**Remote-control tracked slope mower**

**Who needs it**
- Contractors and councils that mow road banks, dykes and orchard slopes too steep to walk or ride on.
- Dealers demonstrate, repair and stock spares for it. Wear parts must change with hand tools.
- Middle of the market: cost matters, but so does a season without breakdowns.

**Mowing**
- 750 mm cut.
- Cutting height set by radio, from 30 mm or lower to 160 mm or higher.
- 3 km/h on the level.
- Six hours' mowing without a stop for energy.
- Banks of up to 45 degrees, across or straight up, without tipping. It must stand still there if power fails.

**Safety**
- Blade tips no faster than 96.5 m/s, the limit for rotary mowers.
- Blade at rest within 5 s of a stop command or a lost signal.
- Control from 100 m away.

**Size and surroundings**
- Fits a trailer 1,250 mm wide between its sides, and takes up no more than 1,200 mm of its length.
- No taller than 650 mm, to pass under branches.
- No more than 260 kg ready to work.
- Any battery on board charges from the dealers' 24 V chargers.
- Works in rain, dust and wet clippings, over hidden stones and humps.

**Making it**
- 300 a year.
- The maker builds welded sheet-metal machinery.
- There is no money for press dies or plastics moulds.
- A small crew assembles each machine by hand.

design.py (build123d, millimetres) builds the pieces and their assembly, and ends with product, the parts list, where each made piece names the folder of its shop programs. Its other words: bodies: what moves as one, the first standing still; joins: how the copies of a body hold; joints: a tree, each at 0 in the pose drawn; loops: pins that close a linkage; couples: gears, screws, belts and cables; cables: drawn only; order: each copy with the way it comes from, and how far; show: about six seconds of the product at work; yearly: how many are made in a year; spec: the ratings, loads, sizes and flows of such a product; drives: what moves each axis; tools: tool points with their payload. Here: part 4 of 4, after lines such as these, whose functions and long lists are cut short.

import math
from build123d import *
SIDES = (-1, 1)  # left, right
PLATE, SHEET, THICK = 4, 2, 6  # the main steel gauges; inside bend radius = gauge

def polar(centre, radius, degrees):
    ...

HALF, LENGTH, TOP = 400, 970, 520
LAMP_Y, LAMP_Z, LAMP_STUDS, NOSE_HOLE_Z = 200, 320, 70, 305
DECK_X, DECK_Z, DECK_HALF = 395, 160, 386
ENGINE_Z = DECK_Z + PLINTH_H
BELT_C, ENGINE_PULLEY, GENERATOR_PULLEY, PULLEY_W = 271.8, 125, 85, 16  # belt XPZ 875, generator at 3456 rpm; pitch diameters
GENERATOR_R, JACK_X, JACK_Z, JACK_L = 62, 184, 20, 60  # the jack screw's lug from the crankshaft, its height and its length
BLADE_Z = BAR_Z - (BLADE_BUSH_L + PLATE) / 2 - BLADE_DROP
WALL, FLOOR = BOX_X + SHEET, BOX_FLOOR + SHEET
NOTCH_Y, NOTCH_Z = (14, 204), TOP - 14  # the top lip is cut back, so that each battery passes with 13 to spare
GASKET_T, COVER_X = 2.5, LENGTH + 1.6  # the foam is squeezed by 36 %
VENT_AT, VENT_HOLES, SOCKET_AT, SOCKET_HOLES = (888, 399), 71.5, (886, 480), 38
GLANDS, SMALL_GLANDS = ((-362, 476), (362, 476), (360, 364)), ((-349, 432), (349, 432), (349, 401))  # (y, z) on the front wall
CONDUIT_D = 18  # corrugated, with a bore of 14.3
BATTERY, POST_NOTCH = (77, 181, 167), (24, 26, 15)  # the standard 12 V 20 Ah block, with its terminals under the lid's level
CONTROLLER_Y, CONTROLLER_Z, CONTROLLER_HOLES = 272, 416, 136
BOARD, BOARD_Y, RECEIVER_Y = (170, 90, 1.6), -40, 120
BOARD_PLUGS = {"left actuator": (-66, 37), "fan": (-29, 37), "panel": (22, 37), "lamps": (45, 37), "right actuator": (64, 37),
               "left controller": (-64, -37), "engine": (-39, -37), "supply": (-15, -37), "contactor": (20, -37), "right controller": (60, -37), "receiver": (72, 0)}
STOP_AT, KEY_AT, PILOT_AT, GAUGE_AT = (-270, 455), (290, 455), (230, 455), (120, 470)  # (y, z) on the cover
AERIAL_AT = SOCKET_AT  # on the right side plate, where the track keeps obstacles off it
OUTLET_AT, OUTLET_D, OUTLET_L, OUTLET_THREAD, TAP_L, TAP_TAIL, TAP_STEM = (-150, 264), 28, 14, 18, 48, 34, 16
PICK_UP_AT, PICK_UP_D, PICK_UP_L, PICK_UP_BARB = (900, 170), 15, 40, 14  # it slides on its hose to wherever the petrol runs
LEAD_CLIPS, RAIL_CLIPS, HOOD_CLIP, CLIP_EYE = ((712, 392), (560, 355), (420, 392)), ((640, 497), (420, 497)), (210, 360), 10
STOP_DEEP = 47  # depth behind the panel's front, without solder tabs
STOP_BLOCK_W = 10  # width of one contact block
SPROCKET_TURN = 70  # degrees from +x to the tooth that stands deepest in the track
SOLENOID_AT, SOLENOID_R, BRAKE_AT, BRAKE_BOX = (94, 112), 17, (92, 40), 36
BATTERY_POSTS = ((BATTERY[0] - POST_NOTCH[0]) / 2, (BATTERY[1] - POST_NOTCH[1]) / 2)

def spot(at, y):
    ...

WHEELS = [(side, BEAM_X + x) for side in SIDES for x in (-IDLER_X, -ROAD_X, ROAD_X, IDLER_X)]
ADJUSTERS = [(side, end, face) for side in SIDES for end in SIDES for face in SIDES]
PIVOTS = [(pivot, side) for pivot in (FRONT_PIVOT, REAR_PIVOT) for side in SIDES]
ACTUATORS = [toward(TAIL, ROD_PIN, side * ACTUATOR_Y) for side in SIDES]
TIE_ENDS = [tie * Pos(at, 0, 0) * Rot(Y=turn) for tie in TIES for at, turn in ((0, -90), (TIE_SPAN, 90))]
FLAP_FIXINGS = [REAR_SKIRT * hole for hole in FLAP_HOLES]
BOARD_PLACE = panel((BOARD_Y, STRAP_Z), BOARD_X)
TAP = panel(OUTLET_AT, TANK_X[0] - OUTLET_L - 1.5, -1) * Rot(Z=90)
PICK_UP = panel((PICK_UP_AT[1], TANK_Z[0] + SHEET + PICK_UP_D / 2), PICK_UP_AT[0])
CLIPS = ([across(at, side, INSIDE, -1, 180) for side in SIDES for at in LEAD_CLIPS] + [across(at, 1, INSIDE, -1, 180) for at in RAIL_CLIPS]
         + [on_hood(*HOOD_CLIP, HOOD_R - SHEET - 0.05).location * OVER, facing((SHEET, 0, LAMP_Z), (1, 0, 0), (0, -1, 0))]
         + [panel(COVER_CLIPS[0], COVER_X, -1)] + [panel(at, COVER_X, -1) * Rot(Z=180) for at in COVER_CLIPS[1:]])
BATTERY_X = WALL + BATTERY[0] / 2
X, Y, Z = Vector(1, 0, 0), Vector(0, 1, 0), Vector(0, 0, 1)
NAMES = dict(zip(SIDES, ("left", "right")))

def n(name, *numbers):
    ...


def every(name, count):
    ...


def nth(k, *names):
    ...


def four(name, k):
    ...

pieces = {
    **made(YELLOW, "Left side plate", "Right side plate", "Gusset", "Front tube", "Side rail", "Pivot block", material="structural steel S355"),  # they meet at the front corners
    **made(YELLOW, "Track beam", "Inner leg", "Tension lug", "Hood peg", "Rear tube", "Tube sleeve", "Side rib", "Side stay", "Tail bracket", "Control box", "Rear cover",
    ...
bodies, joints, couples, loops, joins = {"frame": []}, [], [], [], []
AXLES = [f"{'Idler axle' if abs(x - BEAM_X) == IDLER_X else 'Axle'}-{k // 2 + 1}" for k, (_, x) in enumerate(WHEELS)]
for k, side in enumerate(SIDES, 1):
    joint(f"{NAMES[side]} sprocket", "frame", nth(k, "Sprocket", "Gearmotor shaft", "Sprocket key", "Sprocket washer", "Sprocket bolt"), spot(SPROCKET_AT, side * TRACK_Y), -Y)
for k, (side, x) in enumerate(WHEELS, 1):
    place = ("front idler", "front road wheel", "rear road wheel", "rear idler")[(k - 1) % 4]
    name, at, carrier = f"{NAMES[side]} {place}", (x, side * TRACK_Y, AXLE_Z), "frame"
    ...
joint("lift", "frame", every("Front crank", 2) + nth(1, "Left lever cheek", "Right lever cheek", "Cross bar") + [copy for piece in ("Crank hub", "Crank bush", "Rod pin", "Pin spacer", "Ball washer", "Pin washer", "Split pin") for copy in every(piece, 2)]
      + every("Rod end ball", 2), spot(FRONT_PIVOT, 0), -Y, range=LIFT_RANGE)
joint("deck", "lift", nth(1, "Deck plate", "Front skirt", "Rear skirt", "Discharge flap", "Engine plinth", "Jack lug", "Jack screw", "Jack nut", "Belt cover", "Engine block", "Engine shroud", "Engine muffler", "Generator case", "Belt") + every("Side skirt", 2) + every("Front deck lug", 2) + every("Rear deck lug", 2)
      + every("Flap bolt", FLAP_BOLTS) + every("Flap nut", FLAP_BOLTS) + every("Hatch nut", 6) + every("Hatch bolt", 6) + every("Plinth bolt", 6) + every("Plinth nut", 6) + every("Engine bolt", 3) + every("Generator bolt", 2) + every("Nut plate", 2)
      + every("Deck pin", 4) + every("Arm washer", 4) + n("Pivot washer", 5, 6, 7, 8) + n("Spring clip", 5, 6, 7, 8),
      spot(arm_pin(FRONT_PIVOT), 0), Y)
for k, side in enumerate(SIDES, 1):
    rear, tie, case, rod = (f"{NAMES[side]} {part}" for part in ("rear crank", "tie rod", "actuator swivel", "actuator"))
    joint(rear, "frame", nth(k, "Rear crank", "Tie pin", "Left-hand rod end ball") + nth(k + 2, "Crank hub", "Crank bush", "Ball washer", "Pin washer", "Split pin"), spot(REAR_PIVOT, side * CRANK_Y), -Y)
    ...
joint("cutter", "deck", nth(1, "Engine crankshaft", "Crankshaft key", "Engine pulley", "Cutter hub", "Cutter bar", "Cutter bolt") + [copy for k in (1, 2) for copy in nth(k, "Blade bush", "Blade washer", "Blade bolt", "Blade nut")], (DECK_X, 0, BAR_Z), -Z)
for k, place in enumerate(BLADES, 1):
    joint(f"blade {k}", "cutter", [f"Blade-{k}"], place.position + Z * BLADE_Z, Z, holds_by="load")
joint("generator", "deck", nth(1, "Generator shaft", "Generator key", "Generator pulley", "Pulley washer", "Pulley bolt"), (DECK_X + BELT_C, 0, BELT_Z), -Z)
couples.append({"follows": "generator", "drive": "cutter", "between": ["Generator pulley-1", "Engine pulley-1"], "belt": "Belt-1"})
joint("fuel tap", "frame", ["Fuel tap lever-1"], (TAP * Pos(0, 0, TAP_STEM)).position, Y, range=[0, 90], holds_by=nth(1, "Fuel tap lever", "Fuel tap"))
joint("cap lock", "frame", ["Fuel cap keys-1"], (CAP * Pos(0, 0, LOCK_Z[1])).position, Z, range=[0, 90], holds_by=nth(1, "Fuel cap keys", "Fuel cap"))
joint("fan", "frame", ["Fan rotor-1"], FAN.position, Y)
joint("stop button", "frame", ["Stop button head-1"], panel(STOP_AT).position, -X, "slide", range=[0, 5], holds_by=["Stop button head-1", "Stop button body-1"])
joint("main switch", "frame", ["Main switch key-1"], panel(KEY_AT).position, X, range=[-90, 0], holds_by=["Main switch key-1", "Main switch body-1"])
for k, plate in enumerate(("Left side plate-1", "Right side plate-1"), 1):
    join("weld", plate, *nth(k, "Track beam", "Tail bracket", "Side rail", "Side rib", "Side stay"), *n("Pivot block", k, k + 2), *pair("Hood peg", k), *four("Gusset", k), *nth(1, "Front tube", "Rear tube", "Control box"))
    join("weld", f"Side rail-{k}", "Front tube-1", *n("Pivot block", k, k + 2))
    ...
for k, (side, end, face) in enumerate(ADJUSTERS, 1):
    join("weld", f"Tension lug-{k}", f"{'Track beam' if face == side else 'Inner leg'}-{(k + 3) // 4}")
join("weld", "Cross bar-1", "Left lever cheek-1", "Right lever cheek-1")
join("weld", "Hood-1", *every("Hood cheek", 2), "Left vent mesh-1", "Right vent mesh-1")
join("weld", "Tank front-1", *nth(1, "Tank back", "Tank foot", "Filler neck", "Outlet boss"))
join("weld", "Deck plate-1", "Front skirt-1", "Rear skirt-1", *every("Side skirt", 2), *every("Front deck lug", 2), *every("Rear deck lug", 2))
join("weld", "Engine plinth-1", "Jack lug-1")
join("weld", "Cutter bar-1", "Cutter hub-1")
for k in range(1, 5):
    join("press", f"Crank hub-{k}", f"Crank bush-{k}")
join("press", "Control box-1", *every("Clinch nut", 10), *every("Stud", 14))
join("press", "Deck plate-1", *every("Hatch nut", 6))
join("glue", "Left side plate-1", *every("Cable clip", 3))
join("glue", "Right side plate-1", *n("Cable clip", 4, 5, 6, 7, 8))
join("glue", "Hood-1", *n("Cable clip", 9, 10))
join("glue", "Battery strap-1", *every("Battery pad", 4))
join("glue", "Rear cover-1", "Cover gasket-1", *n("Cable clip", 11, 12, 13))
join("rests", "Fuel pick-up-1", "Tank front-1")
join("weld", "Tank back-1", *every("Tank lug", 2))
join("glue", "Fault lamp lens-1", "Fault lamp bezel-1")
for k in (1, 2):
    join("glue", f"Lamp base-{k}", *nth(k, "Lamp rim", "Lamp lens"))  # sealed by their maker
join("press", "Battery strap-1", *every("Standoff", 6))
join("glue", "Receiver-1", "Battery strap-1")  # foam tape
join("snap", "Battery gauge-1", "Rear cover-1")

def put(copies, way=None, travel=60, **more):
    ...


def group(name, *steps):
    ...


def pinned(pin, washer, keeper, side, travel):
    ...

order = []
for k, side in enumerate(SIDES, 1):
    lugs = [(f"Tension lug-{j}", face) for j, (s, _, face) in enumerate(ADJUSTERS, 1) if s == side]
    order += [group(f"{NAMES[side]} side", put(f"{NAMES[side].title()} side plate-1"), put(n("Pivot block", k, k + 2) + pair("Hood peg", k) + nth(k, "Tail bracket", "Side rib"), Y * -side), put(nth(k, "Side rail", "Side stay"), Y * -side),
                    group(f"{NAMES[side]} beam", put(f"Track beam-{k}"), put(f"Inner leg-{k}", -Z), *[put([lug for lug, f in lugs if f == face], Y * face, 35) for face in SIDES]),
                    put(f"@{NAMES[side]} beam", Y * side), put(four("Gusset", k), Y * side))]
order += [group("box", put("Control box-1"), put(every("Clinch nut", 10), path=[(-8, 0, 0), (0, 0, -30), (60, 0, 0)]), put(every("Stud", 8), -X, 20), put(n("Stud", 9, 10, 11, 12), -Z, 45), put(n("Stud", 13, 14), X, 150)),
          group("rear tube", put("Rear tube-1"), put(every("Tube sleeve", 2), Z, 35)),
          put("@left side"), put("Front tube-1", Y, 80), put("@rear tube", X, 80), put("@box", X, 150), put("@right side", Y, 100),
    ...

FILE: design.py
# Tank
order += [group("tank", put("Tank front-1"), put("Filler neck-1", Z), put("Outlet boss-1", -X), put("Tank foot-1", -Z), put("Tank back-1", X), put("Tank end-1", -Y), put("Tank end-2", Y), put(every("Tank lug", 2), X),
                put("Fuel pick-up-1", path=[(0, 0, OUTLET_AT[1] - PICK_UP.position.Z), (0, OUTLET_AT[0] - PICK_UP_AT[1], 0), (-200, 0, 0)]), put("Sealing ring-1", -X), put(nth(1, "Fuel tap", "Fuel tap lever"), -X)),
          put("@tank", path=[(-40, 0, 0), (0, 0, -480)]), put(every("Tank bolt", 2), -Z, 55), put(every("Tank nut", 2), path=[(0, 0, 20), (60, 0, 0)]), put(n("Stud nut", 13, 14), -X, 20)]
# Wheels and tensioners
for k, (side, x) in enumerate(WHEELS, 1):
    bearings = [nth(j, "Bearing outer ring", "Bearing inner ring") for j in (2 * k - 1, 2 * k)]
    order += [group(f"wheel {k}", put(f"Wheel-{k}"), put(bearings[0], -Y, 25), put(f"Bearing tube-{k}", Y, 45), put(bearings[1], Y, 25), put(f"Axle spacer-{2 * k - 1}", -Y, 12), put(f"Axle spacer-{2 * k}", Y, 12)),
              put(f"@wheel {k}", -Z, 100), put(AXLES[k - 1], Y * side, 80)]
for k, (side, end, face) in enumerate(ADJUSTERS, 1):
    order += [group(f"tensioner {k}", put(f"Tension bracket-{k}"), put(f"Tension rod-{k}", X * -end, 10), put(f"Tension nut-{k}", X * -end, 55)),
              put(f"@tensioner {k}", X * end, 120), put(f"Tension lock nut-{k}", X * -end, 45)]
order += [put(n("Axle bolt", *range(first, 17, 2)), Y * face, 25) for first, face in enumerate(SIDES, 1)]
# Track drives
for k, side in enumerate(SIDES, 1):
    order += [put(nth(k, "Gearmotor reducer", "Gearmotor can", "Gearmotor end bell", "Gearmotor shaft"), Y * -side, 110), put(four("Motor bolt", k), Y * side, 25),
              put(f"Sprocket key-{k}", spot(polar((0, 0), 1, SPROCKET_TURN), 0), 10), put(f"Sprocket-{k}", Y * side, 60), put(f"Sprocket washer-{k}", Y * side, 10), put(f"Sprocket bolt-{k}", Y * side, 30)]
# Lift cranks
order += [group("front cranks", put("Cross bar-1"), *[step for k, side in enumerate(SIDES, 1) for step in (
    put(f"Front crank-{k}", Y * side), put(f"Crank hub-{k}", Y * side, 30), put(f"{NAMES[side].title()} lever cheek-1", Y * side, 40))], put("Crank bush-1", -Y, 25), put("Crank bush-2", Y, 25)), put("@front cranks", Z, 280)]
for k, side in enumerate(SIDES, 1):
    order += [group(f"rear crank {k}", put(f"Rear crank-{k}"), put(f"Crank hub-{k + 2}", Y * side, 30), put(f"Crank bush-{k + 2}", Y * side, 25)), put(f"@rear crank {k}", -Z, 220)]
    for j in (k, k + 2):
        order += pinned(f"Pivot pin-{j}", f"Pivot washer-{j}", f"Spring clip-{j}", side, 75)
    order += [put(nth(k, "Actuator case", "Actuator cap", "Actuator rod"), path=[(0, 0, 45), (0, -side * 70, 0), (0, 0, 200)]),
              *[put(f"Pin spacer-{j}", path=[*first, (0, -side * 70, 0), (0, 0, 200)]) for j, first in ((k, [(25, 0, 25)]), (k + 2, [(0, 0, 28), (25, 0, 0), (0, 0, 50)]))],
              *pinned(f"Tail pin-{k}", f"Pin washer-{k + 4}", f"Split pin-{k + 4}", side, 55),
              put(f"Rod pin-{k}", Y * side, 70), put(f"Tie pin-{k}", Y * side, 30), put(n("Ball washer", k, k + 2), Y * -side, 25),
              group(f"tie {k}", put(f"Tie rod-{k}"), *[step for place, nut, end in zip(TIE_ENDS[2 * k - 2:], ("Jam nut", "Left-hand jam nut"), ("Rod end", "Left-hand rod end")) for step in (
                  put(f"{nut}-{k}", place.z_axis.direction, 25), put(nth(k, end, f"{end} ball"), place.z_axis.direction, 20))]),
              put(f"@tie {k}", Y * -side, 25), put(n("Pin washer", k, k + 2), Y * -side, 12), put(n("Split pin", k, k + 2), in_place="opened")]
order += [group("deck", put("Deck plate-1"), put(every("Hatch nut", 6), Z, 10), put("Front skirt-1", -Z), put("Rear skirt-1", -Z), put(every("Side skirt", 2), -Z), put(every("Front deck lug", 2) + every("Rear deck lug", 2), Z),
                put("Discharge flap-1", X), *[step for k, place in enumerate(FLAP_FIXINGS, 1) for step in (put(f"Flap bolt-{k}", place.z_axis.direction, 25), put(f"Flap nut-{k}", -place.z_axis.direction, 20))],
                group("power", put("Engine plinth-1"), put("Jack lug-1", Z), put(nth(1, "Generator case", "Generator shaft"), Z, 40), put(every("Generator bolt", 2), Z, 30), put(every("Nut plate", 2), -Z, 40),
                      group("jack", put("Jack screw-1"), put("Jack nut-1", X, 40)), put("@jack", -X, 35),
                      put(nth(1, "Engine block", "Engine shroud", "Engine muffler", "Engine crankshaft"), Z, 80), put(every("Engine bolt", 3), -Z, 30), put(nth(1, "Crankshaft key", "Generator key"), X, 8),
                      put(nth(1, "Engine pulley", "Generator pulley"), -Z, 70), put("Pulley washer-1", -Z, 20), put("Pulley bolt-1", -Z, 25), put("Belt-1", in_place="wound")),
                put("@power", Z, 60), put(every("Plinth bolt", 6), Z, 25), put(every("Plinth nut", 6), -Z, 20), put("Belt cover-1", -Z), put(every("Hatch bolt", 6), -Z, 20),
                group("cutter", put("Cutter bar-1"), put("Cutter hub-1", Z), *[put(every(piece, 2), -Z, 35) for piece in ("Blade bush", "Blade", "Blade washer", "Blade bolt")], put(every("Blade nut", 2), Z, 20)),
                put("@cutter", -Z, 80), put("Cutter bolt-1", -Z, 45)),
          put("@deck", -Z, 420), put(every("Arm washer", 4), -X, 45)]

for k, (_, side) in enumerate(PIVOTS, 1):
    order += pinned(f"Deck pin-{k}", f"Pivot washer-{k + 4}", f"Spring clip-{k + 4}", side, 28)
order += [put(every("Track", 2), in_place="wound")]
# Control box
order += [group("fan", put(nth(1, "Fan frame", "Fan rotor")), put(n("Fan spacer", 1, 3), -Z, 15), put(n("Fan spacer", 2, 4), Z, 15)), put("@fan", X, 130),
          put(nth(1, "Vent", "Charging socket"), -Y, 30), put("Vent-2", Y, 10), put(every("Fan screw", 4) + n("Side screw", 5, 6), -Y, 45), put(every("Side screw", 4), Y, 20),
          put(every("Side nut", 4), path=[(0, 9, 0), (130, 0, 0)]), put(n("Side nut", 9, 10), path=[(0, 30, 0), (130, 0, 0)]), put(n("Side nut", 5, 6, 7, 8), path=[(0, -10, 0), (130, 0, 0)]),
          put("Aerial-1", Y, 15), put("Aerial nut-1", path=[(0, -10, 0), (130, 0, 0)]),
          *[put(f"Battery-{k}", path=[(0, side * (NOTCH_Y[0] + 4), 0), (140, 0, 0)]) for k, side in enumerate(SIDES, 1)], put(every("Track controller", 2), X, 140),
          group("strap", put("Battery strap-1"), put(every("Standoff", 6), -X, 100), put(every("Battery pad", 4), -X, 100), put(nth(1, "Control board", "Receiver"), X, 20), put(every("Board screw", 6), X, 10)), put("@strap", X, 140), put(every("Stud nut", 8), X, 12),
          put(nth(1, "Contactor", "Main fuse"), path=[(0, 0, 14), (80, 0, 0)]), put(n("Stud nut", 9, 10, 11, 12), Z, 12),
          group("cover", put("Rear cover-1"), put("Cover gasket-1", -X, 10), put(every("Cover washer", 10), -X, 10),
                put(nth(1, "Stop button body", "Stop button head"), X, 30), put("Stop button nut-1", -X, 30), put("Stop button contacts-1", -X, 30),
                put(nth(1, "Main switch body", "Main switch key"), X, 45), put("Main switch nut-1", -X, 45),
                put(nth(1, "Fault lamp bezel", "Fault lamp lens"), X, 35), put("Fault lamp nut-1", -X, 30), put("Battery gauge-1", X, 30), put(n("Cable clip", 11, 12, 13), -X, 20)),
          put("@cover", X, 70), put(every("Cover bolt", 10), X, 20), put(nth(1, "Fuel cap", "Fuel cap keys"), Z, 40)]
# Hood
order += [group("hood", put("Hood-1"), put("Left vent mesh-1", X - Z), put("Right vent mesh-1", X - Z), put(every("Hood cheek", 2), X - Z), put(n("Cable clip", 9, 10), X - Z),
                *[put(nth(k, "Lamp base", "Lamp rim", "Lamp lens"), -X, 20) for k in (1, 2)], put(every("Lamp nut", 4), X, 15)),
          put("@hood", path=[(0, 0, 12), (-210, 0, 210)]), put(every("Hood bolt", 5), -Y, 20), put(n("Hood bolt", 6, 7, 8, 9, 10), Y, 20)]


EYES = [clip * Pos(0, 0, CLIP_EYE) for clip in CLIPS]


def eyes(*numbers):
    return [tuple(EYES[k - 1].position) for k in numbers]


def cable(d, *points, start, end, finish="black rubber"):
    """Points are (x, y, z) on the frame, or (body, x, y, z); start and end are the cable's directions there. It runs straight through a clip."""
    on_body, places = [p[0] if len(p) == 4 else "frame" for p in points], [Vector(*p[-3:]) for p in points]
    ways = [next((eye.x_axis.direction for eye in EYES if eye.position == b), ((b - a).normalized() + (c - b).normalized()).normalized()) for a, b, c in zip(places, places[1:], places[2:])]
    return {"d": d, "finish": finish, "through": [list(stop) for stop in zip(on_body, places, [start, *ways, end])]}


def board_lead(d, plug, *points, end):
    """From a plug of the control board."""
    at = (BOARD_PLACE * Pos(*BOARD_PLUGS[plug], BOARD[2])).position
    return cable(d, tuple(at), *points, start=X, end=end)


def on_deck(*points):
    return [("deck", *point) for point in points]


def in_gland(at, y, z):
    """Where one of several leads enters a large gland."""
    return WALL + 7, at[0] + y, at[1] + z


# Supply: two 12 V 20 Ah batteries in series; all that hangs on their plus goes through the fuse block
# 24 V power, 125 A fuse: contactor -> both track controllers (40 A, limited to 70 A, 16 mm2)
# 24 V engine, 70 A fuse: generator (28 V, 51 A) and the starter's solenoid (10 mm2), by the engine conduit
# 24 V charging, 15 A fuse: socket (10 A)
# 24 V auxiliary, 10 A fuse behind the contactor: control board -> actuators (relays K1, K2, 2 x 3 A), starter solenoid (K3, 1.5 A), flywheel brake (K4, 0.5 A)
# 24 V control, 5 A fuse, then 2 A on the board and the main switch: lamps (Q2, 0.5 A), contactor's coil (Q1, 0.3 A), relay coils, fan (0.1 A), gauge, fault lamp
# 5 V, 0.1 A from the board's regulator: processor and receiver
# Track motors, their Hall sensors and brakes: each its controller, by three 10 mm2 phases and a signal lead in its conduit; speed, direction and enable come from the board
# K4 earths the ignition and lets the flywheel brake on unless the processor holds it in, which it stops doing on loss of signal; the blade stands in 3 s
# The generator takes up to 7 N m of the engine's 13; when the sparks slow down, the processor switches it off and slows the tracks, and the batteries carry them
# The stop button breaks the feed of the contactor's coil and of all four relays: tracks brake, lift and starter lose their supply, engine dies
RED = "red rubber"
POST_X, POST_Y, POST_Z = BATTERY_X + BATTERY_POSTS[0] + 4.5, BATTERY[1] / 2 + BATTERY_POSTS[1], FLOOR + BATTERY[2] - 8
TERMINAL_X, TERMINAL_Z, FUSE_Z = WALL + 48, CONTROLLER_Z - 38, FLOOR + 24
RECTIFIER_X, RECTIFIER_Z = DECK_X + BELT_C - 22, ENGINE_Z + 85
STOP_TERMINAL = (COVER_X + SHEET + 8 - STOP_DEEP, STOP_AT[0] + STOP_BLOCK_W / 2)
cables = [
    cable(7, (POST_X, POST_Y - BATTERY[1], POST_Z), (POST_X, BATTERY[1] - POST_Y, POST_Z), start=Y, end=Y, finish=RED),  # battery link
    cable(7, (POST_X, POST_Y, POST_Z), (915, 218, 465), (928, 228, 400), (930, 228, FUSE_Z), start=Y, end=-Z, finish=RED),  # plus to the fuses
    cable(7, (935, 256, FUSE_Z), (933, 282, 381), (930, 319, 382), start=Z, end=Y, finish=RED),  # fuse to contactor
    cable(7, (925, 346, 382), (896, 340, 380), (886, 310, TERMINAL_Z), start=-X, end=-Y, finish=RED),  # contactor to the right controller
    cable(7, (935, 346, 382), (962, 320, 380), (962, 250, 366), (958, 0, 345), (950, -200, 356), (TERMINAL_X, -244, TERMINAL_Z), start=X, end=-X, finish=RED),  # and to the left one
    cable(3, (930, 346, 388), (938, 325, 402), (944, 275, 388), (944, 256, FUSE_Z), start=Z, end=-Z, finish=RED),  # and to the auxiliary fuse
    cable(7, (POST_X, -POST_Y, POST_Z), (900, -218, 472), (886, -245, 425), (886, -245, 390), start=-Y, end=-Z),  # minus to the left controller
    cable(7, (TERMINAL_X, -262, TERMINAL_Z), (925, -250, 362), (942, -190, 342), (944, -60, 335), (942, 130, 341), (922, 200, 362), (TERMINAL_X, 244, TERMINAL_Z), start=X, end=-X),  # and on to the right one
    cable(3, (SOCKET_AT[0], -374, SOCKET_AT[1] + 4), (890, -320, 500), (895, -200, 506), (895, 110, 506), (916, 200, 496), (926, 226, 458), (938, 228, 410), (942, 226, FUSE_Z), start=Y, end=-Z, finish=RED),  # charging socket
    cable(3, (SOCKET_AT[0], -374, SOCKET_AT[1] - 4), (900, -335, 478), (902, -250, 486), (POST_X - 7, -POST_Y, POST_Z), start=Y, end=Y),  # and its minus
    cable(6, in_gland(GLANDS[2], 0, 3.6), (885, 364, 382), (915, 350, 412), (924, 290, 415), (928, 246, 390), (928, 242, FUSE_Z), start=X, end=-Z, finish=RED),  # generator and starter
    cable(6, in_gland(GLANDS[2], -3.2, -1.8), (884, 348, 358), (906, 312, 357), (914, 278, 366), (TERMINAL_X, 260, TERMINAL_Z), start=X, end=-X),  # and their minus
    cable(CONDUIT_D, (WALL + 7, *GLANDS[2]), (820, *GLANDS[2]), (800, 360, 365), (748, 347, 382), (690, 305, 398), (615, 272, 384), *on_deck((584, 222, 330), (630, 158, 290), (DECK_X + BELT_C, GENERATOR_R + 8, RECTIFIER_Z)), start=-X, end=-Y),  # engine conduit, slack for the whole lift
    cable(6, *on_deck((RECTIFIER_X, GENERATOR_R + 3, RECTIFIER_Z + 10), (570, 92, 296), (DECK_X + SOLENOID_AT[0] + SOLENOID_R, SOLENOID_AT[1], 290)), start=-X, end=-X, finish=RED),  # on to the starter's solenoid
    cable(6, *on_deck((RECTIFIER_X, GENERATOR_R + 3, RECTIFIER_Z - 10), (560, 55, 255), (DECK_X + 85, 30, 245)), start=-X, end=-X),  # minus to the crankcase
    cable(5, *on_deck((RECTIFIER_X, GENERATOR_R + 3, RECTIFIER_Z), (570, 52, 288), (DECK_X + BRAKE_AT[0] + BRAKE_BOX / 2, BRAKE_AT[1], 298)), start=-X, end=-X),  # solenoid's coil, ignition and flywheel brake
    cable(9, tuple((TAP * Pos(0, 0, -TAP_TAIL)).position), (830, -122, 256), (846, -20, 245), (834, 90, 244), (844, 152, 245), tuple((PICK_UP * Pos(0, 0, -PICK_UP_BARB)).position), start=X, end=X, finish="yellow rubber"),  # limp hose of the pick-up
    cable(12, tuple((TAP * Pos(0, 0, TAP_L)).position), (655, -180, 264), (625, -250, 272), (555, -275, 288), *on_deck((492, -215, 286), (458, -132, 262), (DECK_X + 2, -103, ENGINE_Z + 60)), start=-X, end=-X, finish="white rubber"),  # fuel hose, slack for the whole lift
    cable(6, (WALL + 7, *SMALL_GLANDS[2]), (820, *SMALL_GLANDS[2]), (805, *SMALL_GLANDS[2]), (772, 378, 408), (725, 386, 455), *eyes(7, 8, 9), (62, 250, 408), (34, 208, 356), (5, LAMP_Y, LAMP_Z), start=-X, end=-X),  # right lamp
    cable(4, (5, LAMP_Y, LAMP_Z), (24, 172, 317), *eyes(10), (24, -172, 317), (5, -LAMP_Y, LAMP_Z), start=X, end=-X),  # left lamp
    board_lead(5, "supply", (955, -32, 372), (955, 30, 366), (952, 120, 356), (935, 217, 342), end=Y),  # control and auxiliary supplies
    board_lead(3, "supply", (950, -75, 370), (946, -190, 376), (TERMINAL_X, -254, TERMINAL_Z), end=-X),  # and their minus
    board_lead(3, "contactor", (952, 2, 378), (955, 80, 376), (955, 200, 378), (952, 280, 352), (930, 314, 350), end=Y),
    board_lead(5, "engine", (957, -58, 391), (961, 20, 394), (960, 170, 394), (952, 245, 404), (948, 305, 420), (900, 378, 400), in_gland(GLANDS[2], 3.2, -1.8), end=-X),
    board_lead(4, "lamps", (948, 16, 446), (951, 60, 430), (949, 200, 422), (946, 250, 432), (900, 325, 420), (WALL + 7, *SMALL_GLANDS[2]), end=-X),
    board_lead(3, "receiver", (944, 50, 419), (938, 78, 420), (932, 96.5, 420), end=Y),
    board_lead(3, "fan", (950, -90, 468), (942, -190, 452), (912, -250, 444), (908, -330, 440), (905, -371, 436), end=-Y),
    # The cover has one plug, and a loop that lets it stand on the ground behind the machine
    board_lead(6, "panel", (960, 6, 453), (963, 60, 449), (963, 160, 449), (963, 185, 448), (963, 203, 428), (963, 185, 408), (963, 160, 407), (963, 0, 410), *eyes(11), (948, -246, 410), (*STOP_TERMINAL, STOP_AT[1] - 15), end=Z),
    cable(5, (*STOP_TERMINAL, STOP_AT[1] + 15), (945, -246, 494), *eyes(12, 13), (945, 76, 475), (934, 104, 471), (COVER_X - 18, *GAUGE_AT), start=Z, end=X),  # on to the gauge
    cable(4, (COVER_X - 18, GAUGE_AT[0] + 12, GAUGE_AT[1]), (937, 148, 467), (934, 208, 458), (COVER_X - 24, *PILOT_AT), start=-X, end=X),  # fault lamp
    cable(4, (COVER_X - 24, PILOT_AT[0] + 5, PILOT_AT[1]), (930, 252, 458), (920, 274, 457), (COVER_X - 38, KEY_AT[0] - 5, KEY_AT[1]), start=-X, end=X),  # main switch
    cable(2, (932, RECEIVER_Y, 433), (930, 140, 475), (932, 215, 502), (905, 330, 502), (AERIAL_AT[0], HALF - 10, AERIAL_AT[1]), start=Z, end=Y),  # aerial
]
for k, (side, (y, z), (small_y, small_z)) in enumerate(zip(SIDES, GLANDS, SMALL_GLANDS), 1):
    name = NAMES[side]
    for row, (d, x, beside, above) in enumerate(((6, 886, 0, 4.2), (6, 882, -4.2, 0), (6, 892, 4.2, 0), (4, 886, 0, -4))):  # three phases; Hall sensors and brake
        cables.append(cable(d, (885, side * (284 + 7 * row), 390), (886, side * (286 + 8 * row), 440 - 4 * row), (x, side * (330 + 3 * row), 484 - 8 * row), (866, y + side * 1.3 * beside, z + 1.4 * above),
                            in_gland((y, z), side * beside, above), start=Z, end=-X))
    cables += [
        cable(CONDUIT_D, (WALL + 7, y, z), (815, y, z), (795, y, z), (738, side * 354, 465), (700, side * 347, 405), (695, side * 345, 366.4), start=-X, end=-Z),  # motor conduit
        board_lead(4, f"{name} controller", (950, BOARD_Y + side * 85, 386), (940, side * 195, 388), (916, side * 222, 388), (908, side * 266, 388), (TERMINAL_X, side * 280, TERMINAL_Z + 6), end=-X),
        board_lead(4, f"{name} actuator", (950, BOARD_Y + side * 88, 446), (938, side * 188, 430), (910, side * 215, 426), (903, side * 270, 428), (897, side * 335, 430), (WALL + 7, small_y, small_z), end=-X),
        cable(6, (WALL + 7, small_y, small_z), (820, small_y, small_z), (800, small_y, small_z), *eyes(3 * k - 2, 3 * k - 1, 3 * k), (f"{name} actuator swivel", *(ACTUATORS[k - 1] * Pos(11, 0, 42)).position), start=-X, end=-X),
    ]

product = {
    "name": "Remote-control tracked slope mower, 750 mm cut",
    "yearly": 300,
    "pieces": pieces,
    "bodies": bodies,
    "joins": joins,
    "joints": joints,
    "loops": loops,
    "couples": couples,
    "drives": [*({"joint": f"{NAMES[side]} sprocket", "by": nth(k, "Gearmotor reducer", "Gearmotor shaft"), "rated": 85, "peak": 145, "speed": 666, "brake": True} for k, side in enumerate(SIDES, 1)),
               *({"joint": f"{NAMES[side]} actuator", "by": nth(k, "Actuator case", "Actuator rod"), "rated": 1500, "peak": 1500, "speed": 6, "brake": True} for k, side in enumerate(SIDES, 1)),
               {"joint": "cutter", "by": nth(1, "Engine block", "Engine crankshaft"), "rated": 13, "peak": 14, "speed": 14100, "brake": True},
               {"joint": "fan", "by": nth(1, "Fan frame", "Fan rotor"), "rated": 0.004, "peak": 0.006, "speed": 18000}],
    "tools": [{"on": "Cutter bar-1", "at": (DECK_X, 0, BLADE_Z), "payload_kg": 0}],
    "cables": cables,
    "order": order,
    "show": [{"move": {"left actuator": -26, "cutter": 1080}, "seconds": 1.5},
             {"move": {"left sprocket": 540, "right sprocket": 540, "cutter": 2880, "fan": 1440}, "seconds": 2, "steady": True},
             {"move": {"left sprocket": 810, "right sprocket": 270, "cutter": 3960}, "seconds": 1.2, "steady": True},
             {"move": {"left actuator": 18, "cutter": 4680}, "seconds": 1.5}],
    "spec": {"size": [None, 1100, 570], "grams": 230000, "volts": 24,
             "loads": [{"joint": "left sprocket", "newton_metres": 145}, {"joint": "right sprocket", "newton_metres": 145}, {"joint": "cutter", "newton_metres": 14}]},
}
